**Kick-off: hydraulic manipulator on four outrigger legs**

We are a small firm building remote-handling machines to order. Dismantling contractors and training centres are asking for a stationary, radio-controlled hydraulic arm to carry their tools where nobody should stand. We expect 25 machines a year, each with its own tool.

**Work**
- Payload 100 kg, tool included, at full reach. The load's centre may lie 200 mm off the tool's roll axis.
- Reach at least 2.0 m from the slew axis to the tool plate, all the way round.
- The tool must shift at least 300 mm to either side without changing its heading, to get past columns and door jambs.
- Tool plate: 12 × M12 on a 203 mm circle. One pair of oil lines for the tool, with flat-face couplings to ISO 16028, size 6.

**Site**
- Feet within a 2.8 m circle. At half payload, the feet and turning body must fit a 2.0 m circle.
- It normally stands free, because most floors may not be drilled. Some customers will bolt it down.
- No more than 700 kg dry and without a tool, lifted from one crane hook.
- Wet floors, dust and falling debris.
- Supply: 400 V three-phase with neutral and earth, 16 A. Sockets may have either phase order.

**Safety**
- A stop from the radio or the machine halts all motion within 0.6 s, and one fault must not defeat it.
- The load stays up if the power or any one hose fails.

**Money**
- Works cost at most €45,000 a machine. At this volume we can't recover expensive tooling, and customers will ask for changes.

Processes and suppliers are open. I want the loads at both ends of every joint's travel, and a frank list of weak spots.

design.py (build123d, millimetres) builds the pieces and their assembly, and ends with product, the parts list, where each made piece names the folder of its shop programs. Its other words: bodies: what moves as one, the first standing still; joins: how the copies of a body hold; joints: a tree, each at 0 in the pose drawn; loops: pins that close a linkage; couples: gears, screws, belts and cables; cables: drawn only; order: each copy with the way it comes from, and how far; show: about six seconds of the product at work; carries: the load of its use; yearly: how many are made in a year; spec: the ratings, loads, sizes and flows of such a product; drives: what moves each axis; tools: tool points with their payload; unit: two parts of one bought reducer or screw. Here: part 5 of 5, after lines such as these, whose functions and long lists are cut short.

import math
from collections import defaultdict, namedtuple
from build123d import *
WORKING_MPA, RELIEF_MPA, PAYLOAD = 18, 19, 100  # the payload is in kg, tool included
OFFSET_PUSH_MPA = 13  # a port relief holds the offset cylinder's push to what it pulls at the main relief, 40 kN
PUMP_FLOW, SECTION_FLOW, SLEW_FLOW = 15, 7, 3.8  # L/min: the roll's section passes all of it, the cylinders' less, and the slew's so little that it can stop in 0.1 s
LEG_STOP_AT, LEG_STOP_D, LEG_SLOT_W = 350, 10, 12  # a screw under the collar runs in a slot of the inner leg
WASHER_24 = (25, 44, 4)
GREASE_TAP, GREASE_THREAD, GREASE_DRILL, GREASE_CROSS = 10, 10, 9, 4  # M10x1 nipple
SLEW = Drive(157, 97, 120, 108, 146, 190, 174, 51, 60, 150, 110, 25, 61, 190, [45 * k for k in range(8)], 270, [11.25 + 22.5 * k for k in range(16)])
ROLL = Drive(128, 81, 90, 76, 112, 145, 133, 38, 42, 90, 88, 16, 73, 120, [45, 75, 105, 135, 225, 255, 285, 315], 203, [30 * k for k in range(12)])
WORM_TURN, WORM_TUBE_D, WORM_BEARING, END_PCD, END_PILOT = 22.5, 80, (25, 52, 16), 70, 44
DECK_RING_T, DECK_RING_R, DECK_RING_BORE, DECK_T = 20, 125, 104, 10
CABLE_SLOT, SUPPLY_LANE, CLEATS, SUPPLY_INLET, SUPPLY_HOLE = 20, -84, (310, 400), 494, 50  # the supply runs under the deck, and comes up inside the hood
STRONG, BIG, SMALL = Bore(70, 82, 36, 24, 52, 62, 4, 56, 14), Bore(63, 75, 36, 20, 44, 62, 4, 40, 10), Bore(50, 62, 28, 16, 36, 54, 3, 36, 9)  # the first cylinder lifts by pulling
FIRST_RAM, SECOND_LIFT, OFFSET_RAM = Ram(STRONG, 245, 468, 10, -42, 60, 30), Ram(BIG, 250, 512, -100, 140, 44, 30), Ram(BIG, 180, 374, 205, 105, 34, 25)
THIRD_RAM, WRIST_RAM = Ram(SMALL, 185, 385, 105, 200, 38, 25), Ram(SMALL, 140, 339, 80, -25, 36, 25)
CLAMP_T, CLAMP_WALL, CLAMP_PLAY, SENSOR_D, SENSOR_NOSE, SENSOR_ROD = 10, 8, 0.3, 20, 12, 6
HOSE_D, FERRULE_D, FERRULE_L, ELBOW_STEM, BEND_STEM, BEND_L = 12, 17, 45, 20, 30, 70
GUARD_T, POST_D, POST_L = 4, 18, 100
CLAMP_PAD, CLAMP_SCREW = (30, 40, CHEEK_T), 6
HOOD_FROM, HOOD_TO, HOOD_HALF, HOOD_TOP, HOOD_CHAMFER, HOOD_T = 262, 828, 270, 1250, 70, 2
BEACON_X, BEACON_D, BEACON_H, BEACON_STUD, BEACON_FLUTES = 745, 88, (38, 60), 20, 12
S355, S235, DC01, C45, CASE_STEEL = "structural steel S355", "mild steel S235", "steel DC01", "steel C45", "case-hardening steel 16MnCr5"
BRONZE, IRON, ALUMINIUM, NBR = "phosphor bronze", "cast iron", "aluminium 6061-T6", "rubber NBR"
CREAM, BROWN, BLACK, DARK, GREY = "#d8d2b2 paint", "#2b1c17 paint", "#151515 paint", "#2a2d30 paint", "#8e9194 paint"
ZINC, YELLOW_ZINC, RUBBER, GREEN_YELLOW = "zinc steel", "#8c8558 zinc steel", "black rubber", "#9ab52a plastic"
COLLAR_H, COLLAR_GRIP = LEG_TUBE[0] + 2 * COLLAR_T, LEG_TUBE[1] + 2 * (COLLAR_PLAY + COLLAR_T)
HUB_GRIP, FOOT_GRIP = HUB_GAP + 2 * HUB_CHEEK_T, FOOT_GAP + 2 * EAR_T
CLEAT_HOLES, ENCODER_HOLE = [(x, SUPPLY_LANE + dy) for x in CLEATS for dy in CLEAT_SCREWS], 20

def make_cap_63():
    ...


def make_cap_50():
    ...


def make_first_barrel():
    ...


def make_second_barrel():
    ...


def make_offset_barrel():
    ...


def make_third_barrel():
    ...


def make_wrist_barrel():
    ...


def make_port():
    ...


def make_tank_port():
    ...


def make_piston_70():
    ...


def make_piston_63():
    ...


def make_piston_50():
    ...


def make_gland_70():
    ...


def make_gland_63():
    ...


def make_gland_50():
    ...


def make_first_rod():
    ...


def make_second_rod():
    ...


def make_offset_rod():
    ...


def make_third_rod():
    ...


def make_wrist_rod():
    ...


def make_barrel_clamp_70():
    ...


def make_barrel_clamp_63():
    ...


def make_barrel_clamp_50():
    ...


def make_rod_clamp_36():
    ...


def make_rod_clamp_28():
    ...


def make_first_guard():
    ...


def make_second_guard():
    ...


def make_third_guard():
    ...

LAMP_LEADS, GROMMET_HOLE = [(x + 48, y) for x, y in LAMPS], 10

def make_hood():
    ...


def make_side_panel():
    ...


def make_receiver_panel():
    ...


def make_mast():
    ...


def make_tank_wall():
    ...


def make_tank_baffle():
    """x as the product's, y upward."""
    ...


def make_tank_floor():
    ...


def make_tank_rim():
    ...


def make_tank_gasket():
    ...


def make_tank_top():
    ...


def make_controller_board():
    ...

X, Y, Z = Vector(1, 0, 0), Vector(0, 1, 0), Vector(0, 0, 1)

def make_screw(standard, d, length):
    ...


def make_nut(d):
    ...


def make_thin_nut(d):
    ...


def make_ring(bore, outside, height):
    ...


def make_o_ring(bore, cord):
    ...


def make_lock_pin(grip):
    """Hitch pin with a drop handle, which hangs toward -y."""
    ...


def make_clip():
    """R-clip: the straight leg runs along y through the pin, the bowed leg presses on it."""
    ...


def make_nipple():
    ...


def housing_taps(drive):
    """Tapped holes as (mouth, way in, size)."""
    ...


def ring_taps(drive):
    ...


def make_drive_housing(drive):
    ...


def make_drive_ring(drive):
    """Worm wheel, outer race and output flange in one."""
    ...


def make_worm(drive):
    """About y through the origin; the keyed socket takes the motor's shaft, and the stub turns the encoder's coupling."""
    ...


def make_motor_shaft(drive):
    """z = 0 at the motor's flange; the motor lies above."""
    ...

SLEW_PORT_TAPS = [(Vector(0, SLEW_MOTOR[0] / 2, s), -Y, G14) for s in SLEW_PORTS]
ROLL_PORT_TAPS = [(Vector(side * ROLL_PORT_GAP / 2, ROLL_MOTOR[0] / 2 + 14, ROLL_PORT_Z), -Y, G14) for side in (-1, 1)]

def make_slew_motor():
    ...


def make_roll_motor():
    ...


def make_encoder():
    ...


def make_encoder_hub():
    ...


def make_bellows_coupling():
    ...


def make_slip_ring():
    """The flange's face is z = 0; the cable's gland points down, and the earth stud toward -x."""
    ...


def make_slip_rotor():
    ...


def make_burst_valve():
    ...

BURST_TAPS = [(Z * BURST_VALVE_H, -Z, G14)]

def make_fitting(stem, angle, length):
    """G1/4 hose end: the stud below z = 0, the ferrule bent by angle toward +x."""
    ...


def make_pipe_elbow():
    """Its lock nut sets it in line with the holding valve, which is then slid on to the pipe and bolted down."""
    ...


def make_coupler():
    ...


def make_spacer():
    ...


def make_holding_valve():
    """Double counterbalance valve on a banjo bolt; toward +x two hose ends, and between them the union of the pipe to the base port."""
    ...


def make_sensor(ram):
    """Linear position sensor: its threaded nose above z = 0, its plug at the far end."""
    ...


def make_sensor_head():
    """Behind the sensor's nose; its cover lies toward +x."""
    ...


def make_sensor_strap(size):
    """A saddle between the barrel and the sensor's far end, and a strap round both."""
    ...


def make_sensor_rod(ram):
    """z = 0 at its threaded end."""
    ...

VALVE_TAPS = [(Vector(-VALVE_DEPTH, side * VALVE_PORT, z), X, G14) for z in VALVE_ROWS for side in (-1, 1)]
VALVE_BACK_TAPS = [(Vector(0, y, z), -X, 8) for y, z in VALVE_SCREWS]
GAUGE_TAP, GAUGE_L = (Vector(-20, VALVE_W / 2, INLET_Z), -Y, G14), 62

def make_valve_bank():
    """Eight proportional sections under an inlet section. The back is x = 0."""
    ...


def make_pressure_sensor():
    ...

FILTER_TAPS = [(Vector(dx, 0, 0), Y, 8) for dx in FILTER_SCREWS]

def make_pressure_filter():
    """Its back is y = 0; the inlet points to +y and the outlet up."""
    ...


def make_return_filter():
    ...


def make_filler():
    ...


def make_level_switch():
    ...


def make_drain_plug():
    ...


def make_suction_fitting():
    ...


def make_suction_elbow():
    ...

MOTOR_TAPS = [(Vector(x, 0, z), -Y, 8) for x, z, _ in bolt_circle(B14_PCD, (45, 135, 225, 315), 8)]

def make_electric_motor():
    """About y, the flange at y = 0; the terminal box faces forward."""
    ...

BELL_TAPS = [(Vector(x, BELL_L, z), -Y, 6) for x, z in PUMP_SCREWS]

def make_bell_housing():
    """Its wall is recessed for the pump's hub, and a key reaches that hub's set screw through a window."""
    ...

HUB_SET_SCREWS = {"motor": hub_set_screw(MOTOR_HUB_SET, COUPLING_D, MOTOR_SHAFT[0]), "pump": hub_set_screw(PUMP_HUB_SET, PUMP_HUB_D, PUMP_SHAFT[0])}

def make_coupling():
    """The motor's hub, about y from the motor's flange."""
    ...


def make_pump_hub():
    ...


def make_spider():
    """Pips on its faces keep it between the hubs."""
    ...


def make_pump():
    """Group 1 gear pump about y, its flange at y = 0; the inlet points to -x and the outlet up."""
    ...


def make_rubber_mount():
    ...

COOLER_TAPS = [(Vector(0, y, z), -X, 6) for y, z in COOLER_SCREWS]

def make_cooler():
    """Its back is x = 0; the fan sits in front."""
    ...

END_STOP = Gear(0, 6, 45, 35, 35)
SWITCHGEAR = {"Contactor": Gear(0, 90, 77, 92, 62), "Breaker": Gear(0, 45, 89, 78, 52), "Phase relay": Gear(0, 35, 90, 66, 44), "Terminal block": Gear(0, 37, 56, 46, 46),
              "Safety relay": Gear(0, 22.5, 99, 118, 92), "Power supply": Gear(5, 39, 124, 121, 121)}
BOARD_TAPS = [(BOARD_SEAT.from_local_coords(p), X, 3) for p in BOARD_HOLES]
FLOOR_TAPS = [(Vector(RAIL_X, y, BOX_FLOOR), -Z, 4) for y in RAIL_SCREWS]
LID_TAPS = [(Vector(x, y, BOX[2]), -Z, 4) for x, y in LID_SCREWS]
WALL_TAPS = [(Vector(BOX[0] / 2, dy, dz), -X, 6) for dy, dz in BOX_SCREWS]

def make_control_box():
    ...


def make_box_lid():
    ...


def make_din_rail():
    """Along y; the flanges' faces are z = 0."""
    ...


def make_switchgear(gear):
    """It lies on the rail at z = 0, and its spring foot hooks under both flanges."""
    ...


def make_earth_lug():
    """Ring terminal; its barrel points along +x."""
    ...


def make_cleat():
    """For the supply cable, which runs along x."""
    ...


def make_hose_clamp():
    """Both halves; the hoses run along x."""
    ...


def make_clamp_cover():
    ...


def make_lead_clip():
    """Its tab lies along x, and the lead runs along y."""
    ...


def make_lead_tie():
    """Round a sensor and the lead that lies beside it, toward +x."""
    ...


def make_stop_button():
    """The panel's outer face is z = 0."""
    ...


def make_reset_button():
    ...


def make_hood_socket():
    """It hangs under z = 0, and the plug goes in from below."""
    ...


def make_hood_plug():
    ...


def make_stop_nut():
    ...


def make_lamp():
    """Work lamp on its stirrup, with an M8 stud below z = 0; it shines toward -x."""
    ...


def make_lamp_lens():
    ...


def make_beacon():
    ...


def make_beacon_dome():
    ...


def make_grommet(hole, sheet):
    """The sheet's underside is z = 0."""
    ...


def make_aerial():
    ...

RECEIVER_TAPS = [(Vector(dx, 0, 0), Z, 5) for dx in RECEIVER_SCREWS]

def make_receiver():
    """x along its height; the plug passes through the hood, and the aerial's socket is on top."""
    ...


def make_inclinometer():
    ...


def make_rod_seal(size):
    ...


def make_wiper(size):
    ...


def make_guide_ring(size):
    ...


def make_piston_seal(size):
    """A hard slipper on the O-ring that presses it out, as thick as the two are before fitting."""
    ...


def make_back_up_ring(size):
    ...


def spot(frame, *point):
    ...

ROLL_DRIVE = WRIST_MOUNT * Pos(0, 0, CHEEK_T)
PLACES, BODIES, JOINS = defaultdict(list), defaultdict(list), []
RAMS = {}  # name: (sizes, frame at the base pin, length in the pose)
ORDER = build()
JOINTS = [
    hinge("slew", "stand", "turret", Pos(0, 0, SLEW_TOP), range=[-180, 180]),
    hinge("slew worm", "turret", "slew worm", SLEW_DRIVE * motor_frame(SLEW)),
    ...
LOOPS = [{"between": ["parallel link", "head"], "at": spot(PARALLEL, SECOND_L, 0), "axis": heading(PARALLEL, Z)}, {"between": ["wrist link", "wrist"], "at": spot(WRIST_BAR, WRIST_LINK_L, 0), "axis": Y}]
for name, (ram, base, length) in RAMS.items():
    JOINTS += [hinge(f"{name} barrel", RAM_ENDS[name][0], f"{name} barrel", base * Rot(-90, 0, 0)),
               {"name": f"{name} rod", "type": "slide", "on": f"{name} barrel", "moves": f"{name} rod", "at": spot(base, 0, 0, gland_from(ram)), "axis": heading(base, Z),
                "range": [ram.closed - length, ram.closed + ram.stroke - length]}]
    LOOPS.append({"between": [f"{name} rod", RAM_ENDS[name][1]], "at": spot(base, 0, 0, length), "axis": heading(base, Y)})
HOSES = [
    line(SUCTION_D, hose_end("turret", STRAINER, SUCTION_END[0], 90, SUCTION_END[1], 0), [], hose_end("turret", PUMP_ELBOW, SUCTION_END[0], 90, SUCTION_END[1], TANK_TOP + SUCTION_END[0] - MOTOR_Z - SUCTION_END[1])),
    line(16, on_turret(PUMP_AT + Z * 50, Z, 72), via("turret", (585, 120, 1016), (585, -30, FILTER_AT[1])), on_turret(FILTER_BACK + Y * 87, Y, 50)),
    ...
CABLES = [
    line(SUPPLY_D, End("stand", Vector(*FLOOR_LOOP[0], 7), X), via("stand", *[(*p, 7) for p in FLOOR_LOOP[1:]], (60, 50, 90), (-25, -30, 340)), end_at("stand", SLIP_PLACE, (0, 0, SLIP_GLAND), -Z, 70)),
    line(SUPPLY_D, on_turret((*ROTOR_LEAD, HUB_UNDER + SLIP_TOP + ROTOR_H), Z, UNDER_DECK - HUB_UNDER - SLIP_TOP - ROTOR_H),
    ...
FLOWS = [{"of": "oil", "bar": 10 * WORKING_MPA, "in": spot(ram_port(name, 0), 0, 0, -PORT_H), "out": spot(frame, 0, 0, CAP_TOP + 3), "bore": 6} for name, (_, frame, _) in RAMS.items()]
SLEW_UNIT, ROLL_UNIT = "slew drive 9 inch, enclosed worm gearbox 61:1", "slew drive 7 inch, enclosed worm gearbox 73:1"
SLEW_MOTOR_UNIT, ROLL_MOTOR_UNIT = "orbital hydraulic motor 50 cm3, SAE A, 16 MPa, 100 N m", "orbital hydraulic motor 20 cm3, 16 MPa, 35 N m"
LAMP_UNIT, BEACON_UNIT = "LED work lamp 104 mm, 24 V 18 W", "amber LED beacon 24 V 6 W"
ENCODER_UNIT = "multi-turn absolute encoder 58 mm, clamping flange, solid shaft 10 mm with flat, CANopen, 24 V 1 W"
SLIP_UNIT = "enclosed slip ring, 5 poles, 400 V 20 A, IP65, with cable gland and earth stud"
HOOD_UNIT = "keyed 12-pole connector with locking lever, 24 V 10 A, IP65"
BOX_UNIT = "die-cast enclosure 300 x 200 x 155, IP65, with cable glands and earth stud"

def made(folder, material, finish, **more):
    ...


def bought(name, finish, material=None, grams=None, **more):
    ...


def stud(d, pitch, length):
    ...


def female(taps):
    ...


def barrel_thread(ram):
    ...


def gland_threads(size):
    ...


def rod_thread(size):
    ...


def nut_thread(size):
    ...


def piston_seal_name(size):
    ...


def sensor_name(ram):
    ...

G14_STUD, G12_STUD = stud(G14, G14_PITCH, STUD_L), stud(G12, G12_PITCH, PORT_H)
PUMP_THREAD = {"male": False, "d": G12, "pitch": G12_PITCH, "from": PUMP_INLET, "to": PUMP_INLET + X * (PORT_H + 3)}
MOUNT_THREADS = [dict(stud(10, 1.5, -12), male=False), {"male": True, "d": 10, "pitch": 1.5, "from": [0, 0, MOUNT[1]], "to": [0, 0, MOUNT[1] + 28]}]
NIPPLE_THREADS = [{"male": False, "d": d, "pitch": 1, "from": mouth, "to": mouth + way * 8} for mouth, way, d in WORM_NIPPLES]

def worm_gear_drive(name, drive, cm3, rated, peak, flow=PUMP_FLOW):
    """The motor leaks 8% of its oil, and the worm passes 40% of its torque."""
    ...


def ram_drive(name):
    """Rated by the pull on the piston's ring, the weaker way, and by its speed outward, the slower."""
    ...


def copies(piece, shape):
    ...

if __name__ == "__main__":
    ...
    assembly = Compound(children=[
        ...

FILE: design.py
        *copies("Cap 63", make_cap_63()),  # Cap 63
        *copies("Cap 50", make_cap_50()),  # Cap 50
        *copies("Port", make_port()),  # Port
        *copies("First barrel", make_first_barrel()),  # First barrel
        *copies("First rod", make_first_rod()),  # First rod
        *copies("Second barrel", make_second_barrel()),  # Second barrel
        *copies("Second rod", make_second_rod()),  # Second rod
        *copies("Offset barrel", make_offset_barrel()),  # Offset barrel
        *copies("Offset rod", make_offset_rod()),  # Offset rod
        *copies("Third barrel", make_third_barrel()),  # Third barrel
        *copies("Third rod", make_third_rod()),  # Third rod
        *copies("Wrist barrel", make_wrist_barrel()),  # Wrist barrel
        *copies("Wrist rod", make_wrist_rod()),  # Wrist rod
        *copies("Piston 70", make_piston_70()),  # Piston 70
        *copies("Gland 70", make_gland_70()),  # Gland 70
        *copies("Barrel clamp 70", make_barrel_clamp_70()),  # Barrel clamp 70
        *copies("Piston 63", make_piston_63()),  # Piston 63
        *copies("Gland 63", make_gland_63()),  # Gland 63
        *copies("Barrel clamp 63", make_barrel_clamp_63()),  # Barrel clamp 63
        *copies("Piston 50", make_piston_50()),  # Piston 50
        *copies("Gland 50", make_gland_50()),  # Gland 50
        *copies("Barrel clamp 50", make_barrel_clamp_50()),  # Barrel clamp 50
        *copies("Rod clamp 36", make_rod_clamp_36()),  # Rod clamp 36
        *copies("Rod clamp 28", make_rod_clamp_28()),  # Rod clamp 28
        *copies("First guard", make_first_guard()),  # First guard
        *copies("Second guard", make_second_guard()),  # Second guard
        *copies("Third guard", make_third_guard()),  # Third guard
        *copies("Hood", make_hood()),  # Hood
        *copies("Side panel", make_side_panel()),  # Side panel
        *copies("Receiver panel", make_receiver_panel()),  # Receiver panel
        *copies("Mast", make_mast()),  # Mast
        *copies("Tank floor", make_tank_floor()),  # Tank floor
        *copies("Tank front wall", make_tank_wall()),  # Tank front wall
        *copies("Tank rear wall", make_tank_wall()),  # Tank rear wall
        *copies("Tank baffle", make_tank_baffle()),  # Tank baffle
        *copies("Tank rim", make_tank_rim()),  # Tank rim
        *copies("Tank gasket", make_tank_gasket()),  # Tank gasket
        *copies("Tank top", make_tank_top()),  # Tank top
        *copies("Tank port", make_tank_port()),  # Tank port
        *copies("Controller board", make_controller_board()),  # Controller board
        *copies("Hub lock pin", make_lock_pin(HUB_GRIP)),  # Hub lock pin
        *copies("Leg lock pin", make_lock_pin(COLLAR_GRIP)),  # Leg lock pin
        *copies("Pin washer", make_ring(*WASHER_24)),  # Pin washer
        *copies("Clip", make_clip()),  # Clip
        *copies("Grease nipple", make_nipple()),  # Grease nipple
        *copies("Slew housing", make_drive_housing(SLEW)),  # Slew housing
        *copies("Slew ring", make_drive_ring(SLEW)),  # Slew ring
        *copies("Slew worm", make_worm(SLEW)),  # Slew worm
        *copies("Slew worm bearing", make_ring(*WORM_BEARING)),  # Slew worm bearing
        *copies("Slew motor", make_slew_motor()),  # Slew motor
        *copies("Slew motor shaft", make_motor_shaft(SLEW)),  # Slew motor shaft
        *copies("Roll housing", make_drive_housing(ROLL)),  # Roll housing
        *copies("Roll ring", make_drive_ring(ROLL)),  # Roll ring
        *copies("Roll worm", make_worm(ROLL)),  # Roll worm
        *copies("Roll worm bearing", make_ring(*WORM_BEARING)),  # Roll worm bearing
        *copies("Roll motor", make_roll_motor()),  # Roll motor
        *copies("Roll motor shaft", make_motor_shaft(ROLL)),  # Roll motor shaft
        *copies("Encoder", make_encoder()),  # Encoder
        *copies("Encoder hub", make_encoder_hub()),  # Encoder hub
        *copies("Bellows coupling", make_bellows_coupling()),  # Bellows coupling
        *copies("Slip ring", make_slip_ring()),  # Slip ring
        *copies("Slip rotor", make_slip_rotor()),  # Slip rotor
        *copies("Gland O-ring 70", make_o_ring(67, 3)),  # Gland O-ring 70
        *copies("Back-up ring 70", make_back_up_ring(STRONG)),  # Back-up ring 70
        *copies("Piston O-ring 24", make_o_ring(21, 2)),  # Piston O-ring 24
        *copies("Guide ring 70", make_guide_ring(STRONG)),  # Guide ring 70
        *copies("Piston seal 70", make_piston_seal(STRONG)),  # Piston seal 70
        *copies("Piston nut M24", make_nut(24)),  # Piston nut M24
        *copies("Sensor strap 70", make_sensor_strap(STRONG)),  # Sensor strap 70
        *copies("Gland O-ring 63", make_o_ring(60, 3)),  # Gland O-ring 63
        *copies("Back-up ring 63", make_back_up_ring(BIG)),  # Back-up ring 63
        *copies("Piston O-ring 20", make_o_ring(17, 2)),  # Piston O-ring 20
        *copies("Guide ring 63", make_guide_ring(BIG)),  # Guide ring 63
        *copies("Piston seal 63", make_piston_seal(BIG)),  # Piston seal 63
        *copies("Piston nut M20", make_nut(20)),  # Piston nut M20
        *copies("Sensor strap 63", make_sensor_strap(BIG)),  # Sensor strap 63
        *copies("Gland O-ring 50", make_o_ring(47, 3)),  # Gland O-ring 50
        *copies("Back-up ring 50", make_back_up_ring(SMALL)),  # Back-up ring 50
        *copies("Piston O-ring 16", make_o_ring(13, 2)),  # Piston O-ring 16
        *copies("Guide ring 50", make_guide_ring(SMALL)),  # Guide ring 50
        *copies("Piston seal 50", make_piston_seal(SMALL)),  # Piston seal 50
        *copies("Piston nut M16", make_nut(16)),  # Piston nut M16
        *copies("Sensor strap 50", make_sensor_strap(SMALL)),  # Sensor strap 50
        *copies("Rod seal 36", make_rod_seal(BIG)),  # Rod seal 36
        *copies("Wiper 36", make_wiper(BIG)),  # Wiper 36
        *copies("Rod seal 28", make_rod_seal(SMALL)),  # Rod seal 28
        *copies("Wiper 28", make_wiper(SMALL)),  # Wiper 28
        *copies("First sensor", make_sensor(FIRST_RAM)),  # First sensor
        *copies("First sensor rod", make_sensor_rod(FIRST_RAM)),  # First sensor rod
        *copies("Second sensor", make_sensor(SECOND_LIFT)),  # Second sensor
        *copies("Second sensor rod", make_sensor_rod(SECOND_LIFT)),  # Second sensor rod
        *copies("Offset sensor", make_sensor(OFFSET_RAM)),  # Offset sensor
        *copies("Offset sensor head", make_sensor_head()),  # Offset sensor head
        *copies("Offset sensor rod", make_sensor_rod(OFFSET_RAM)),  # Offset sensor rod
        *copies("Third sensor", make_sensor(THIRD_RAM)),  # Third sensor
        *copies("Third sensor rod", make_sensor_rod(THIRD_RAM)),  # Third sensor rod
        *copies("Wrist sensor", make_sensor(WRIST_RAM)),  # Wrist sensor
        *copies("Wrist sensor rod", make_sensor_rod(WRIST_RAM)),  # Wrist sensor rod
        *copies("Holding valve", make_holding_valve()),  # Holding valve
        *copies("Burst valve", make_burst_valve()),  # Burst valve
        *copies("Rod burst valve", make_burst_valve()),  # Rod burst valve
        *copies("Elbow", make_fitting(ELBOW_STEM, 90, FERRULE_L)),  # Elbow
        *copies("Pipe elbow", make_pipe_elbow()),  # Pipe elbow
        *copies("Bent fitting", make_fitting(BEND_STEM, 45, BEND_L)),  # Bent fitting
        *copies("Straight fitting", make_fitting(BEND_STEM, 0, FERRULE_L)),  # Straight fitting
        *copies("Tool coupler", make_coupler()),  # Tool coupler
        *copies("Roof spacer", make_spacer()),  # Roof spacer
        *copies("Hose clamp", make_hose_clamp()),  # Hose clamp
        *copies("Clamp cover", make_clamp_cover()),  # Clamp cover
        *copies("Lead clip", make_lead_clip()),  # Lead clip
        *copies("Lead tie", make_lead_tie()),  # Lead tie
        *copies("Valve bank", make_valve_bank()),  # Valve bank
        *copies("Pressure sensor", make_pressure_sensor()),  # Pressure sensor
        *copies("Pressure filter", make_pressure_filter()),  # Pressure filter
        *copies("Return filter", make_return_filter()),  # Return filter
        *copies("Filler breather", make_filler()),  # Filler breather
        *copies("Level switch", make_level_switch()),  # Level switch
        *copies("Drain plug", make_drain_plug()),  # Drain plug
        *copies("Suction strainer", make_suction_fitting()),  # Suction strainer
        *copies("Suction elbow", make_suction_elbow()),  # Suction elbow
        *copies("Electric motor", make_electric_motor()),  # Electric motor
        *copies("Coupling", make_coupling()),  # Coupling
        *copies("Spider", make_spider()),  # Spider
        *copies("Pump hub", make_pump_hub()),  # Pump hub
        *copies("Bell housing", make_bell_housing()),  # Bell housing

        *copies("Pump", make_pump()),  # Pump
        *copies("Rubber mount", make_rubber_mount()),  # Rubber mount
        *copies("Cooler", make_cooler()),  # Cooler
        *copies("Control box", make_control_box()),  # Control box
        *copies("Box lid", make_box_lid()),  # Box lid
        *copies("DIN rail", make_din_rail()),  # DIN rail
        *copies("End stop", make_switchgear(END_STOP)),  # End stop
        *copies("Contactor", make_switchgear(SWITCHGEAR["Contactor"])),  # Contactor
        *copies("Breaker", make_switchgear(SWITCHGEAR["Breaker"])),  # Breaker
        *copies("Phase relay", make_switchgear(SWITCHGEAR["Phase relay"])),  # Phase relay
        *copies("Terminal block", make_switchgear(SWITCHGEAR["Terminal block"])),  # Terminal block
        *copies("Safety relay", make_switchgear(SWITCHGEAR["Safety relay"])),  # Safety relay
        *copies("Power supply", make_switchgear(SWITCHGEAR["Power supply"])),  # Power supply
        *copies("Earth lug", make_earth_lug()),  # Earth lug
        *copies("Cleat", make_cleat()),  # Cleat
        *copies("Stop button", make_stop_button()),  # Stop button
        *copies("Reset button", make_reset_button()),  # Reset button
        *copies("Stop button nut", make_stop_nut()),  # Stop button nut
        *copies("Hood socket", make_hood_socket()),  # Hood socket
        *copies("Hood plug", make_hood_plug()),  # Hood plug
        *copies("Lamp", make_lamp()),  # Lamp
        *copies("Lamp lens", make_lamp_lens()),  # Lamp lens
        *copies("Beacon", make_beacon()),  # Beacon
        *copies("Beacon dome", make_beacon_dome()),  # Beacon dome
        *copies("Deck grommet", make_grommet(ENCODER_HOLE, DECK_T)),  # Deck grommet
        *copies("Supply grommet", make_grommet(SUPPLY_HOLE, DECK_T)),  # Supply grommet
        *copies("Grommet", make_grommet(GROMMET_HOLE, HOOD_T)),  # Grommet
        *copies("Aerial", make_aerial()),  # Aerial
        *copies("Receiver", make_receiver()),  # Receiver
        *copies("Inclinometer", make_inclinometer()),  # Inclinometer
        *copies("Hub screw", make_screw("ISO4762", 12, 50)),  # Hub screw
        *copies("Roll drive screw", make_screw("ISO4762", 12, 30)),  # Roll drive screw
        *copies("Slew motor screw", make_screw("ISO4017", 10, 30)),  # Slew motor screw
        *copies("End screw", make_screw("ISO4762", 5, 14)),  # End screw
        *copies("Adapter set screw", make_screw("ISO4026", 6, 12)),  # Adapter set screw
        *copies("Clamp set screw", make_screw("ISO4026", 6, 8)),  # Clamp set screw
        *copies("Hub set screw", make_screw("ISO4026", 5, 10)),  # Hub set screw
        *copies("Keeper screw", make_screw("ISO4762", 8, 12)),  # Keeper screw
        *copies("Toe screw", make_screw("ISO4762", 8, 20)),  # Toe screw
        *copies("Clip screw", make_screw("ISO4762", 8, 16)),  # Clip screw
        *copies("Hose clamp screw", make_screw("ISO4762", CLAMP_SCREW, 40)),  # Hose clamp screw
        *copies("Stack screw", make_screw("ISO4762", CLAMP_SCREW, 65)),  # Stack screw
        *copies("Guard screw", make_screw("ISO7380", 8, 12)),  # Guard screw
        *copies("Leg stop screw", make_screw("ISO7380", LEG_STOP_D, 16)),  # Leg stop screw
        *copies("Hood screw", make_screw("ISO7380", 8, 10)),  # Hood screw
        *copies("Panel screw", make_screw("ISO7380", 5, 12)),  # Panel screw
        *copies("Flange screw", make_screw("ISO4762", 8, 16)),  # Flange screw
        *copies("Bell screw", make_screw("ISO4762", 8, 25)),  # Bell screw
        *copies("Pump screw", make_screw("ISO4762", 6, 25)),  # Pump screw
        *copies("Tank screw", make_screw("ISO4762", 10, 16)),  # Tank screw
        *copies("Mount screw", make_screw("ISO4762", 10, 20)),  # Mount screw
        *copies("Wall screw", make_screw("ISO4762", 6, 12)),  # Wall screw
        *copies("Cover screw", make_screw("ISO4762", 6, 16)),  # Cover screw
        *copies("Earth screw", make_screw("ISO4762", 6, 10)),  # Earth screw
        *copies("Board screw", make_screw("ISO4762", 3, 6)),  # Board screw
        *copies("Box screw", make_screw("ISO4762", 4, 8)),  # Box screw
        *copies("Panel nut", make_nut(5)),  # Panel nut
        *copies("Lamp nut", make_nut(8)),  # Lamp nut
        *copies("Mount nut", make_nut(10)),  # Mount nut
        *copies("Beacon nut", make_nut(12)),  # Beacon nut
        *copies("Aerial nut", make_thin_nut(10)),  # Aerial nut
    ])

product = {
    "name": "Hydraulic manipulator on four outrigger legs",
    "yearly": 25,
    "pieces": {
        "Hub plate": made("hub_plate", S355, CREAM),
        "Hub ring": made("hub_ring", S355, CREAM),
        "Hub cheek": made("hub_cheek", S355, CREAM),
        "Hub web": made("hub_web", S355, CREAM),
        "Swing stop": made("swing_stop", S355, CREAM),
        "Leg tube": made("leg_tube", S355, CREAM),
        "Leg collar": made("leg_collar", S235, CREAM),
        "Collar channel": made("collar_channel", S235, CREAM),
        "Leg gusset": made("leg_gusset", S355, CREAM),
        "Inner leg": made("inner_leg", S355, CREAM),
        "Sole": made("sole", S355, CREAM),
        "Foot ear": made("foot_ear", S355, CREAM),
        "Deck": made("deck", S355, CREAM),
        "Deck ring": made("deck_ring", S355, CREAM),
        "Turret cheek": made("turret_cheek", S355, CREAM),
        "Turret rib": made("turret_rib", S355, CREAM),
        "Turret web": made("turret_web", S355, CREAM),
        "Hood rail": made("hood_rail", S355, CREAM),
        "Rear wall": made("rear_wall", S355, CREAM),
        "First boom side": made("first_boom_side", S355, CREAM),
        "Toe doubler": made("toe_doubler", S355, CREAM),
        "Lifting bar": made("lifting_bar", S355, CREAM),
        "First boom strip": made("first_boom_strip", S355, CREAM),
        "Knuckle cheek": made("knuckle_cheek", S355, CREAM),
        "Yaw plate": made("yaw_plate", S355, CREAM),
        "Yaw web": made("yaw_web", S355, CREAM),
        "Knuckle lug": made("knuckle_lug", S355, CREAM),
        "Knuckle rib": made("knuckle_rib", S355, CREAM),
        "Head rib": made("head_rib", S355, CREAM),
        "Head doubler": made("head_doubler", S355, CREAM),
        "Head lug": made("head_lug", S355, CREAM),
        "Second boom lug": made("second_boom_lug", S355, CREAM),
        "Lug doubler": made("lug_doubler", S355, CREAM),
        "Second boom plate": made("second_boom_plate", S355, CREAM),
        "Second boom strip": made("second_boom_strip", S355, CREAM),
        "Link tube": made("link_tube", S355, CREAM),
        "Head cheek": made("head_cheek", S355, CREAM),
        "Third boom side": made("third_boom_side", S355, CREAM),
        "Third boom top": made("third_boom_top", S355, CREAM),
        "Third boom bottom": made("third_boom_bottom", S355, CREAM),
        "Rocker plate": made("rocker_plate", S355, CREAM),
        "Rocker tie": made("rocker_tie", S355, CREAM),
        "Wrist link side": made("wrist_link_side", S355, CREAM),
        "Wrist link web": made("wrist_link_web", S355, CREAM),
        "Wrist cheek": made("wrist_cheek", S355, CREAM),
        "Wrist plate": made("wrist_plate", S355, CREAM),
        "Boss 25": made("boss_25", S355, CREAM),
        "Boss 30": made("boss_30", S355, CREAM),
        "Boss 40": made("boss_40", S355, CREAM),
        "Pad": made("pad", S355, CREAM),
        "Pad 30": made("pad_30", S355, CREAM),
        "Guard post": made("guard_post", S355, CREAM),
        "Coupler bracket": made("coupler_bracket", S355, CREAM),
        "Narrow eye": made("narrow_eye", S355, CREAM),
        "Left skirt": made("left_skirt", S235, CREAM),
        "Right skirt": made("right_skirt", S235, CREAM),
        "Valve stand": made("valve_stand", S235, CREAM),
        "Front guard bracket": made("front_guard_bracket", S235, CREAM),
        "Rear guard bracket": made("rear_guard_bracket", S235, CREAM),
        "Hose guide": made("hose_guide", S235, CREAM),
        "Hose loop": made("hose_loop", S235, CREAM),
        "Clamp pad": made("clamp_pad", S355, CREAM),
        "Leg pivot pin": made("leg_pivot_pin", C45, YELLOW_ZINC),
        "Foot pin": made("foot_pin", C45, YELLOW_ZINC),
        "Pin 40": made("pin_40", CASE_STEEL, ZINC),
        "Pin 30": made("pin_30", CASE_STEEL, ZINC),
        "Toe pin 30": made("toe_pin_30", CASE_STEEL, ZINC),
        "Middle pin 30": made("middle_pin_30", CASE_STEEL, ZINC),
        "Long pin 25": made("long_pin_25", CASE_STEEL, ZINC),
        "Middle pin 25": made("middle_pin_25", CASE_STEEL, ZINC),
        "Short pin 25": made("short_pin_25", CASE_STEEL, ZINC),
        "Keeper": made("keeper", S235, ZINC),
        "Bush 25": made("bush_25", BRONZE, "bronze"),
        "Bush 30": made("bush_30", BRONZE, "bronze"),
        "Bush 40": made("bush_40", BRONZE, "bronze"),
        "Encoder adapter": made("encoder_adapter", ALUMINIUM, CREAM),
        "Strong eye": made("strong_eye", S355, BROWN),
        "Wide eye": made("wide_eye", S355, BROWN),
        "Cap 70": made("cap_70", S355, BROWN),
        "Cap 63": made("cap_63", S355, BROWN),
        "Cap 50": made("cap_50", S355, BROWN),
        "Port": made("port", S355, BROWN),
        "First barrel": made("first_barrel", S355, BROWN, threads=barrel_thread(FIRST_RAM)),
        "First rod": made("first_rod", S355, "chrome", threads=rod_thread(FIRST_RAM.size)),
        "Second barrel": made("second_barrel", S355, BROWN, threads=barrel_thread(SECOND_LIFT)),
        "Second rod": made("second_rod", S355, "chrome", threads=rod_thread(SECOND_LIFT.size)),
        "Offset barrel": made("offset_barrel", S355, BROWN, threads=barrel_thread(OFFSET_RAM)),
        "Offset rod": made("offset_rod", S355, "chrome", threads=rod_thread(OFFSET_RAM.size)),
        "Third barrel": made("third_barrel", S355, BROWN, threads=barrel_thread(THIRD_RAM)),
        "Third rod": made("third_rod", S355, "chrome", threads=rod_thread(THIRD_RAM.size)),
        "Wrist barrel": made("wrist_barrel", S355, BROWN, threads=barrel_thread(WRIST_RAM)),
        "Wrist rod": made("wrist_rod", S355, "chrome", threads=rod_thread(WRIST_RAM.size)),
        "Piston 70": made("piston_70", IRON, "cast iron"),
        "Gland 70": made("gland_70", IRON, ZINC, threads=gland_threads(STRONG)),
        "Barrel clamp 70": made("barrel_clamp_70", S235, CREAM),
        "Piston 63": made("piston_63", IRON, "cast iron"),
        "Gland 63": made("gland_63", IRON, ZINC, threads=gland_threads(BIG)),
        "Barrel clamp 63": made("barrel_clamp_63", S235, CREAM),
        "Piston 50": made("piston_50", IRON, "cast iron"),
        "Gland 50": made("gland_50", IRON, ZINC, threads=gland_threads(SMALL)),
        "Barrel clamp 50": made("barrel_clamp_50", S235, CREAM),
        "Rod clamp 36": made("rod_clamp_36", S235, CREAM),
        "Rod clamp 28": made("rod_clamp_28", S235, CREAM),
        "First guard": made("first_guard", S355, BROWN),
        "Second guard": made("second_guard", S355, BROWN),
        "Third guard": made("third_guard", S355, BROWN),
        "Hood": made("hood", DC01, CREAM),
        "Side panel": made("side_panel", DC01, CREAM),
        "Receiver panel": made("receiver_panel", DC01, CREAM),
        "Mast": made("mast", DC01, CREAM),
        "Tank floor": made("tank_floor", S235, BLACK),
        "Tank front wall": made("tank_wall", S235, BLACK),
        "Tank rear wall": made("tank_wall", S235, BLACK),
        "Tank baffle": made("tank_baffle", S235, BLACK),
        "Tank rim": made("tank_rim", S235, BLACK),
        "Tank gasket": made("tank_gasket", NBR, RUBBER),
        "Tank top": made("tank_top", S235, BLACK),
        "Tank port": made("tank_port", S235, BLACK),
        "Controller board": made("controller_board", "FR4", "green"),
        "Hub lock pin": bought("hitch pin 25 x 120 with drop handle", YELLOW_ZINC, "steel", 620),
        "Leg lock pin": bought("hitch pin 25 x 95 with drop handle", YELLOW_ZINC, "steel", 530),
        "Pin washer": bought("ISO7089 M24", YELLOW_ZINC),
        "Clip": bought("R-clip of 4 mm wire, for 25 mm pins", ZINC, "spring steel", 24, flexible=True),
        "Grease nipple": bought("grease nipple M10x1, DIN 71412 A", ZINC, "steel", 6, threads=[stud(GREASE_TAP, 1, 6)]),
        "Slew housing": bought(SLEW_UNIT, BROWN, "ductile iron", 24000, threads=female(housing_taps(SLEW))),
        "Slew ring": bought(SLEW_UNIT, BROWN, "steel", 19000, threads=female(ring_taps(SLEW))),
        "Slew worm": bought(SLEW_UNIT, "steel", "steel", 3600),
        "Slew worm bearing": bought(SLEW_UNIT, "steel", "steel", 150),
        "Slew motor": bought(SLEW_MOTOR_UNIT, DARK, "cast iron", 5200, threads=female(SLEW_PORT_TAPS)),
        "Slew motor shaft": bought(SLEW_MOTOR_UNIT, "steel", "steel", 500),
        "Roll housing": bought(ROLL_UNIT, BROWN, "ductile iron", 10500, threads=female(housing_taps(ROLL)) + NIPPLE_THREADS),
        "Roll ring": bought(ROLL_UNIT, GREY, "steel", 8200, threads=female(ring_taps(ROLL))),
        "Roll worm": bought(ROLL_UNIT, "steel", "steel", 1500),
        "Roll worm bearing": bought(ROLL_UNIT, "steel", "steel", 150),
        "Roll motor": bought(ROLL_MOTOR_UNIT, DARK, "cast iron", 1950, threads=female(ROLL_PORT_TAPS)),
        "Roll motor shaft": bought(ROLL_MOTOR_UNIT, "steel", "steel", 150),
        "Encoder": bought(ENCODER_UNIT, BLACK, "aluminium", 250),
        "Encoder hub": bought(ENCODER_UNIT, "stainless steel", "stainless steel 304", 30),
        "Bellows coupling": bought("bellows coupling 25 x 30, clamp hubs for 10 mm shafts with flats", "stainless steel", "stainless steel 304", 35),
        "Slip ring": bought(SLIP_UNIT, BLACK, "aluminium", 900),
        "Slip rotor": bought(SLIP_UNIT, "black plastic", "PA6-GF30 V0", 350),
        "Gland O-ring 70": bought("ORING 67x3", RUBBER, NBR),
        "Back-up ring 70": bought("split back-up ring 72 x 2.4 x 1.4, PTFE", "white plastic", "PTFE", 2, flexible=True),
        "Piston O-ring 24": bought("ORING 21x2", RUBBER, NBR),
        "Guide ring 70": bought("split guide ring 70 x 1.55 x 7.8, PTFE", "#8a6a3a plastic", "PTFE", 4, flexible=True),
        "Piston seal 70": bought(piston_seal_name(STRONG), "blue rubber", NBR, 5),
        "Piston nut M24": bought("all-metal lock nut M24x1.5, class 10", "blackened steel", "steel", 115, threads=nut_thread(STRONG)),
        "Sensor strap 70": bought("rubber strap clip with spacer saddle, for 82 mm tube", RUBBER, "rubber EPDM", 15),
        "Gland O-ring 63": bought("ORING 60x3", RUBBER, NBR),
        "Back-up ring 63": bought("split back-up ring 65 x 2.4 x 1.4, PTFE", "white plastic", "PTFE", 2, flexible=True),
        "Piston O-ring 20": bought("ORING 17x2", RUBBER, NBR),
        "Guide ring 63": bought("split guide ring 63 x 1.55 x 7.8, PTFE", "#8a6a3a plastic", "PTFE", 4, flexible=True),
        "Piston seal 63": bought(piston_seal_name(BIG), "blue rubber", NBR, 5),
        "Piston nut M20": bought("all-metal lock nut M20x1.5, class 10", "blackened steel", "steel", 65, threads=nut_thread(BIG)),
        "Sensor strap 63": bought("rubber strap clip with spacer saddle, for 75 mm tube", RUBBER, "rubber EPDM", 15),
        "Gland O-ring 50": bought("ORING 47x3", RUBBER, NBR),
        "Back-up ring 50": bought("split back-up ring 52 x 2.4 x 1.4, PTFE", "white plastic", "PTFE", 2, flexible=True),
        "Piston O-ring 16": bought("ORING 13x2", RUBBER, NBR),
        "Guide ring 50": bought("split guide ring 50 x 1.55 x 7.8, PTFE", "#8a6a3a plastic", "PTFE", 4, flexible=True),
        "Piston seal 50": bought(piston_seal_name(SMALL), "blue rubber", NBR, 5),
        "Piston nut M16": bought("all-metal lock nut M16x1.5, class 10", "blackened steel", "steel", 35, threads=nut_thread(SMALL)),
        "Sensor strap 50": bought("rubber strap clip with spacer saddle, for 62 mm tube", RUBBER, "rubber EPDM", 15),
        "Rod seal 36": bought("rod seal for a groove 36 x 44 x 6.3, polyurethane, 40 MPa", "blue rubber", "TPU", 3),
        "Wiper 36": bought("metal-cased rod wiper 36 x 46 x 7, NBR", RUBBER, NBR, 9),
        "Rod seal 28": bought("rod seal for a groove 28 x 34 x 6.3, polyurethane, 40 MPa", "blue rubber", "TPU", 3),
        "Wiper 28": bought("metal-cased rod wiper 28 x 38 x 7, NBR", RUBBER, NBR, 9),
        "First sensor": bought(sensor_name(FIRST_RAM), BLACK, "aluminium", 220, threads=[stud(SENSOR_NOSE, 1, -CLAMP_T)]),
        "First sensor rod": bought(sensor_name(FIRST_RAM), "chrome", "stainless steel 304", 70, threads=[stud(SENSOR_ROD, 1, CLAMP_T)]),
        "Second sensor": bought(sensor_name(SECOND_LIFT), BLACK, "aluminium", 220, threads=[stud(SENSOR_NOSE, 1, -CLAMP_T)]),
        "Second sensor rod": bought(sensor_name(SECOND_LIFT), "chrome", "stainless steel 304", 80, threads=[stud(SENSOR_ROD, 1, CLAMP_T)]),
        "Offset sensor": bought(sensor_name(OFFSET_RAM), BLACK, "aluminium", 220, threads=[stud(SENSOR_NOSE, 1, -CLAMP_T)]),
        "Offset sensor head": bought(sensor_name(OFFSET_RAM), "aluminium", "aluminium", 70),
        "Offset sensor rod": bought(sensor_name(OFFSET_RAM), "chrome", "stainless steel 304", 55, threads=[stud(SENSOR_ROD, 1, CLAMP_T)]),
        "Third sensor": bought(sensor_name(THIRD_RAM), BLACK, "aluminium", 220, threads=[stud(SENSOR_NOSE, 1, -CLAMP_T)]),
        "Third sensor rod": bought(sensor_name(THIRD_RAM), "chrome", "stainless steel 304", 55, threads=[stud(SENSOR_ROD, 1, CLAMP_T)]),
        "Wrist sensor": bought(sensor_name(WRIST_RAM), BLACK, "aluminium", 220, threads=[stud(SENSOR_NOSE, 1, -CLAMP_T)]),
        "Wrist sensor rod": bought(sensor_name(WRIST_RAM), "chrome", "stainless steel 304", 45, threads=[stud(SENSOR_ROD, 1, CLAMP_T)]),
        "Holding valve": bought("double counterbalance valve G1/4, banjo mounted, 21 MPa, with two hose ends and a cutting-ring union ISO 8434-1 8L", GREY, "steel", 950, threads=[G14_STUD]),
        "Burst valve": bought("hose-burst valve G1/4, stud and socket, 35 MPa, shuts at 16 L/min", ZINC, "steel", 45, threads=[G14_STUD, *female(BURST_TAPS)]),
        "Rod burst valve": bought("hose-burst valve G1/4, stud and socket, 35 MPa, shuts at 7.5 L/min", YELLOW_ZINC, "steel", 45, threads=[G14_STUD, *female(BURST_TAPS)]),
        "Elbow": bought("swivel hose end 90 deg, G1/4", "chrome", "steel", 85, threads=[G14_STUD]),
        "Pipe elbow": bought("adjustable stud elbow G1/4 with cutting ring and nut for 8 mm steel pipe, ISO 8434-1 8L, 31.5 MPa", ZINC, "steel", 75, threads=[G14_STUD]),
        "Bent fitting": bought("swivel hose end 45 deg, G1/4", "chrome", "steel", 100, threads=[G14_STUD]),
        "Straight fitting": bought("straight hose end, G1/4", "chrome", "steel", 85, threads=[G14_STUD]),
        "Tool coupler": bought("flat-face coupling ISO 16028 size 6, on its G1/4 parking stud", "blackened steel", "steel", 140, threads=[G14_STUD]),
        "Roof spacer": bought("hexagon spacer M8 x 100, stud and socket", "blackened steel", "steel", 115, threads=[stud(8, 1.25, 10), *female([(Z * POST_L, -Z, 8)])]),
        "Hose clamp": bought("twin hose clamp DIN 3015-3 size 1D for 12 mm, both halves", "black plastic", "PP", 18),
        "Clamp cover": bought("cover plate for a twin clamp DIN 3015-3 size 1D", ZINC, "steel", 22),
        "Lead clip": bought("rubber-lined P-clip for a 4.5 mm lead, M8", ZINC, "steel", 6),
        "Lead tie": bought("cable tie 4.8 x 150, weatherproof", "black plastic", "PA6", 1, flexible=True),
        "Valve bank": bought("proportional valve bank, 8 compensated sections, 24 V 0.75 A coils, load-sensing inlet with unloader, relief 19 MPa, motor sections limited to 16 MPa, "
                             f"slew spool for {SLEW_FLOW} L/min, double counterbalance valve on the offset section, with a {OFFSET_PUSH_MPA} MPa port relief on its pushing side", DARK, "cast iron", 29000, threads=female([*VALVE_TAPS, GAUGE_TAP, *VALVE_BACK_TAPS])),
        "Pressure sensor": bought("pressure transmitter 25 MPa, G1/4, CANopen, 24 V 1 W", "stainless steel", "stainless steel 304", 110, threads=[G14_STUD]),
        "Pressure filter": bought("pressure filter 10 micron, 25 MPa, 30 L/min", GREY, "steel", 2400, threads=female(FILTER_TAPS)),
        "Return filter": bought("tank-top return filter 25 micron, 40 L/min, with flange O-ring", "aluminium", "aluminium", 700),
        "Filler breather": bought("filler breather with gasket, M24x1.5", "black plastic", "PA6", 70, threads=[stud(24, 1.5, 12)]),
        "Level switch": bought("oil level and temperature sensor 24 V, M20x1.5", "brass", "brass", 140, threads=[stud(20, 1.5, 10)]),
        "Drain plug": bought("drain plug G1/2 with captive seal", ZINC, "steel", 60, threads=[G12_STUD]),
        "Suction strainer": bought("tank-top suction pipe with strainer, flange O-ring and swivel hose end DN19", ZINC, "steel", 650),
        "Suction elbow": bought("swivel hose end 90 deg, DN19, G1/2", ZINC, "steel", 220, threads=[G12_STUD]),
        "Electric motor": bought("three-phase motor IEC 112 B34, 400 V 5.5 kW 11 A, 2900 rpm, shaft end 28 x 40", DARK, "aluminium", 38000, threads=female(MOTOR_TAPS)),
        "Coupling": bought("hub of a jaw coupling size 24, bored 28 with keyway", "aluminium", "aluminium", 170, threads=female([HUB_SET_SCREWS["motor"][0]])),
        "Spider": bought("spider for a jaw coupling size 24, polyurethane 92 Shore A, 35 N m", "orange rubber", "TPU", 20),
        "Pump hub": bought("hub of a jaw coupling size 24, bored 12 with keyway", "aluminium", "aluminium", 130, threads=female([HUB_SET_SCREWS["pump"][0]])),
        "Bell housing": bought("bell housing IEC 112 B14 to pump group 1", "aluminium", "aluminium", 1100, threads=female(BELL_TAPS)),
        "Pump": bought("gear pump group 1, 5.5 cm3, 21 MPa", "aluminium", "aluminium", 1300, threads=[PUMP_THREAD]),
        "Rubber mount": bought("rubber-metal mount 40 x 20, M10 stud and socket", RUBBER, "steel", 90, threads=MOUNT_THREADS),
        "Cooler": bought("air-oil cooler 80 W/K with guarded fan 24 V 48 W", BLACK, "aluminium", 3600, threads=female(COOLER_TAPS)),
        "Control box": bought(BOX_UNIT, GREY, "aluminium", 3300, threads=female(BOARD_TAPS + FLOOR_TAPS + LID_TAPS + WALL_TAPS)),
        "Box lid": bought("lid of the die-cast enclosure 300 x 200, with gasket", GREY, "aluminium", 490),
        "DIN rail": bought("top-hat rail EN 60715, 35 x 7.5, 290 long", ZINC, "steel", 95),
        "End stop": bought("clip-on end stop for a 35 mm rail", "grey plastic", "PA6 V0", 5),
        "Contactor": bought("reversing contactor pair for a 35 mm rail, 400 V 12 A, 24 V coils, interlocked, with mirror contacts", "light grey plastic", "PA6-GF30 V0", 1000),
        "Breaker": bought("motor-protection circuit breaker for a 35 mm rail, 400 V, 9 to 14 A", "light grey plastic", "PA6-GF30 V0", 260),
        "Phase relay": bought("phase-sequence changeover relay for a 35 mm rail, 400 V, a 5 A contact for each phase order, both open if a phase is missing", "light grey plastic", "PC V0", 130),
        "Terminal block": bought("six terminals 4 mm2 for a 35 mm rail, 32 A: one L, two N bridged, three PE that bond to the rail", "grey plastic", "PA6 V0", 90),
        "Safety relay": bought("safety relay for a 35 mm rail, 24 V 3 W, two channels, monitored reset; two paths open at once and two after 0.5 s, each of two force-guided 6 A contacts in series",
                               "yellow plastic", "PA6-GF30 V0", 220),
        "Power supply": bought("power supply for a 35 mm rail, 230 V to 24 V 10 A, fused", "aluminium", "aluminium", 600),
        "Earth lug": bought("ring terminal M6 for 2.5 mm2, with serrated face", "tin", "copper", 3),
        "Cleat": bought("cable cleat for 14 mm cable", "black plastic", "PA6", 8),
        "Stop button": bought("emergency stop button 22 mm, latching, two break contacts 24 V 10 A", "red plastic", "PA6", 60, threads=[stud(22, 1, 16)]),
        "Reset button": bought("push button 22 mm, one make contact 24 V 3 A", "blue plastic", "PA6", 35, threads=[stud(22, 1, 16)]),
        "Stop button nut": bought("panel nut M22x1", "black plastic", "PA6", 3, threads=[dict(stud(22, 1, -6), male=False)]),
        "Hood socket": bought(HOOD_UNIT, "black plastic", "PA6-GF30 V0", 70),
        "Hood plug": bought(HOOD_UNIT, "black plastic", "PA6-GF30 V0", 80),
        "Lamp": bought(LAMP_UNIT, DARK, "aluminium", 420, threads=[stud(8, 1.25, 14)]),
        "Lamp lens": bought(LAMP_UNIT, "#d8d8d4 plastic", "PC", 45),
        "Beacon": bought(BEACON_UNIT, "black plastic", "ABS", 160, threads=[stud(12, 1.75, BEACON_STUD)]),
        "Beacon dome": bought(BEACON_UNIT, "#f08a10 plastic", "PC", 70),
        "Deck grommet": bought("cable grommet 16 x 20, for 10 mm plate", RUBBER, "rubber EPDM", 3),
        "Supply grommet": bought("cable grommet 46 x 50, for 10 mm plate", RUBBER, "rubber EPDM", 9),
        "Grommet": bought("cable grommet 6 x 10, for 2 mm sheet", RUBBER, "rubber EPDM", 1),
        "Aerial": bought("whip aerial 2.4 GHz, M10x1 foot", "black plastic", "stainless steel 304", 30, threads=[stud(10, 1, 10)]),
        "Receiver": bought("radio receiver 2.4 GHz with two-channel stop relay, CANopen, 24 V 3 W, brass inserts", "white plastic", "ABS", 600, threads=female(RECEIVER_TAPS)),
        "Inclinometer": bought("two-axis inclinometer, CANopen, 24 V 1 W", GREY, "aluminium", 260),
        "Hub screw": bought("ISO4762 M12x50", ZINC),
        "Roll drive screw": bought("ISO4762 M12x30", ZINC),
        "Slew motor screw": bought("ISO4017 M10x30", ZINC),
        "End screw": bought("ISO4762 M5x14", ZINC),
        "Adapter set screw": bought("ISO4026 M6x12", ZINC),
        "Clamp set screw": bought("ISO4026 M6x8", ZINC),
        "Hub set screw": bought("ISO4026 M5x10", "blackened steel"),
        "Keeper screw": bought("ISO4762 M8x12", "blackened steel"),
        "Toe screw": bought("ISO4762 M8x20", "blackened steel"),
        "Clip screw": bought("ISO4762 M8x16", "blackened steel"),
        "Hose clamp screw": bought("ISO4762 M6x40", ZINC),
        "Stack screw": bought("ISO4762 M6x65", ZINC),
        "Guard screw": bought("ISO7380 M8x12", "stainless steel"),
        "Leg stop screw": bought("ISO7380 M10x16", ZINC),
        "Hood screw": bought("ISO7380 M8x10", "blackened steel"),
        "Panel screw": bought("ISO7380 M5x12", ZINC),
        "Flange screw": bought("ISO4762 M8x16", ZINC),
        "Bell screw": bought("ISO4762 M8x25", ZINC),
        "Pump screw": bought("ISO4762 M6x25", ZINC),
        "Tank screw": bought("ISO4762 M10x16", ZINC),
        "Mount screw": bought("ISO4762 M10x20", ZINC),
        "Wall screw": bought("ISO4762 M6x12", ZINC),
        "Cover screw": bought("ISO4762 M6x16", ZINC),
        "Earth screw": bought("ISO4762 M6x10", ZINC),
        "Board screw": bought("ISO4762 M3x6", ZINC),
        "Box screw": bought("ISO4762 M4x8", ZINC),
        "Panel nut": bought("ISO7040 M5", ZINC),
        "Lamp nut": bought("ISO7040 M8", ZINC),
        "Mount nut": bought("ISO7040 M10", ZINC),
        "Beacon nut": bought("ISO7040 M12", ZINC),
        "Aerial nut": bought("ISO4035 M10x1", ZINC),
    },
    "bodies": BODIES,
    # Screws without a lock nut go in with thread-locker; glands, fittings and plugs with sealant that also locks them.
    "joins": JOINS,
    "joints": JOINTS,
    "loops": LOOPS,
    "couples": [{"follows": f"{name} worm", "drive": name, "ratio": unit_sizes.ratio, "between": [f"{name.capitalize()} worm-1", f"{name.capitalize()} ring-1"], "unit": True}
                for name, unit_sizes in (("slew", SLEW), ("roll", ROLL))],
    # Seven axes. Slew and roll turn by their worms; each cylinder drives its own slide, and through it a hinge:
    # first boom 82 deg, second boom 101, offset 79, third boom 110, wrist 106.
    "drives": [
        worm_gear_drive("slew", SLEW, 50, 1500, 2300, SLEW_FLOW),
        *[ram_drive(name) for name in RAMS],
        worm_gear_drive("roll", ROLL, 20, 300, 700),
    ],
    "carries": [{"on": ["Roll ring-1"], "newtons": 10 * PAYLOAD}],
    "tools": [{"on": "Roll ring-1", "at": spot(ROLL_DRIVE, 0, 0, ROLL.height), "payload_kg": PAYLOAD}],
    # Rails
    #   400 V 3~ with N and PE, 16 A: the supply cable, through the slip ring in the slew drive's bore and two cleats under the deck, to the breaker; N and PE to the terminal block.
    #     Behind the breaker the phase relay picks the contactor that turns the pump forward, on a socket of either phase order, and neither if a phase is missing.
    #   Earth: from the slip ring to the hub, from the terminal block to the motor, the power supply and the rail, and from the enclosure's stud to the deck and on to the hood.
    #   +24 V, 10 A: the power supply, fed from the breaker and N. The board fuses its six branches: left and right valve rows 5 A each, fan 3 A, lights 3 A, sensors 2 A, logic 2 A.
    #     The valve sections share the pump's flow, so their coils draw 4.3 A at most in work, and all branches together 8.9 A.
    #   STOP_A_24V and STOP_B_24V, 5 A each: the two valve branches, each through its own delayed path of the safety relay, two 6 A contacts in series ("safety").
    #     A feeds four sections, the unloader and the contactor, 3.95 A with all on; B feeds four sections, 3 A.
    #   +3.3 V, 0.5 A: a converter on the logic branch, for the controller and the CAN transceiver.
    # Stop: two channels, each through a contact of the button ("stop") and one of the receiver ("hood"), hold the safety relay. When either opens, the controller is told
    #   at once and ramps the spools shut in 0.4 s (0.3 kN m on the slew drive at full reach); after 0.5 s the relay cuts valves and contactors, whatever the controller does.
    #   Without the ramp the slew has 0.1 s left to stop, which takes 1.1 kN m.
    #   The worms and the holding valves keep the arm where it is. Only the reset button, through the contactors' mirror contacts, starts it again.
    # Loads and inputs (cable); every low-side switch is short-proof
    #   Pump motor, 11 A: breaker and reversing contactors ("motor"). Their coils, 0.2 A: a switch on STOP_A_24V, through the phase relay ("contactor").
    #   Sixteen valve coils and the unloader, 0.75 A each: pulsed switches on the two stop rails, with a shunt for each section to hold its current ("valves").
    #   Two lamps 0.75 A, beacon 0.25 A, and the radio receiver on CANopen, with a coaxial lead to the aerial ("hood"). Cooler fan, 2 A ("fan").
    #   Oil pressure, slew encoder, inclinometer, five stroke sensors and roll encoder, 0.35 A in all: one CANopen chain ("sensors"). Oil level and heat ("level").
    # Oil: tank, pump (15 L/min at 18 MPa), pressure filter, valve bank, cooler, return filter, tank; a pair of hoses from each section to its axis or the tool.
    #   The offset cylinder is held by the valve on its section, and if a hose fails by the burst valves in its ports, which shut at one and a half times the 10.4 and 4.7 L/min that it expels.
    #   On the other cylinders a steel pipe in cutting-ring unions joins the holding valve to the base port.
    #   Pressure hoses are SAE 100R17, 21 MPa: DN6 bends to R50 and DN10 to R65. The suction hose is SAE 100R4 DN19, R125.
    # The hoses slide in the first boom's guides. Beyond it they are clamped on each side of the joints and the sensor lead is clipped, each span 14 mm or more longer than the farthest pose needs.
    "cables": HOSES + CABLES,
    "order": ORDER,
    "show": [
        {"move": {"slew": -25, "offset rod": -86, "second rod": 34, "wrist rod": -30}, "seconds": 1.5},
        {"move": {"first rod": 55, "second rod": -48, "third rod": -48, "wrist rod": 22}, "seconds": 1.5},
        {"move": {"roll": 180}, "seconds": 1},
        {"move": {"first rod": -66, "second rod": 14, "third rod": 17, "wrist rod": 0, "slew": 35, "offset rod": -160}, "seconds": 2},
        {"move": {"first rod": 0, "second rod": 0, "third rod": 0, "slew": 0, "offset rod": 0, "roll": 0}, "seconds": 1.5},
    ],
    "spec": {"grams": 550000, "volts": 400, "watts": 6600, "flows": FLOWS, "mates": [["Roll ring-1", f"PCD {ROLL.ring_pcd}"]],
             "loads": [{"in": f"{name.capitalize()} barrel-1", "bar": 10 * RELIEF_MPA} for name in RAMS]},
}
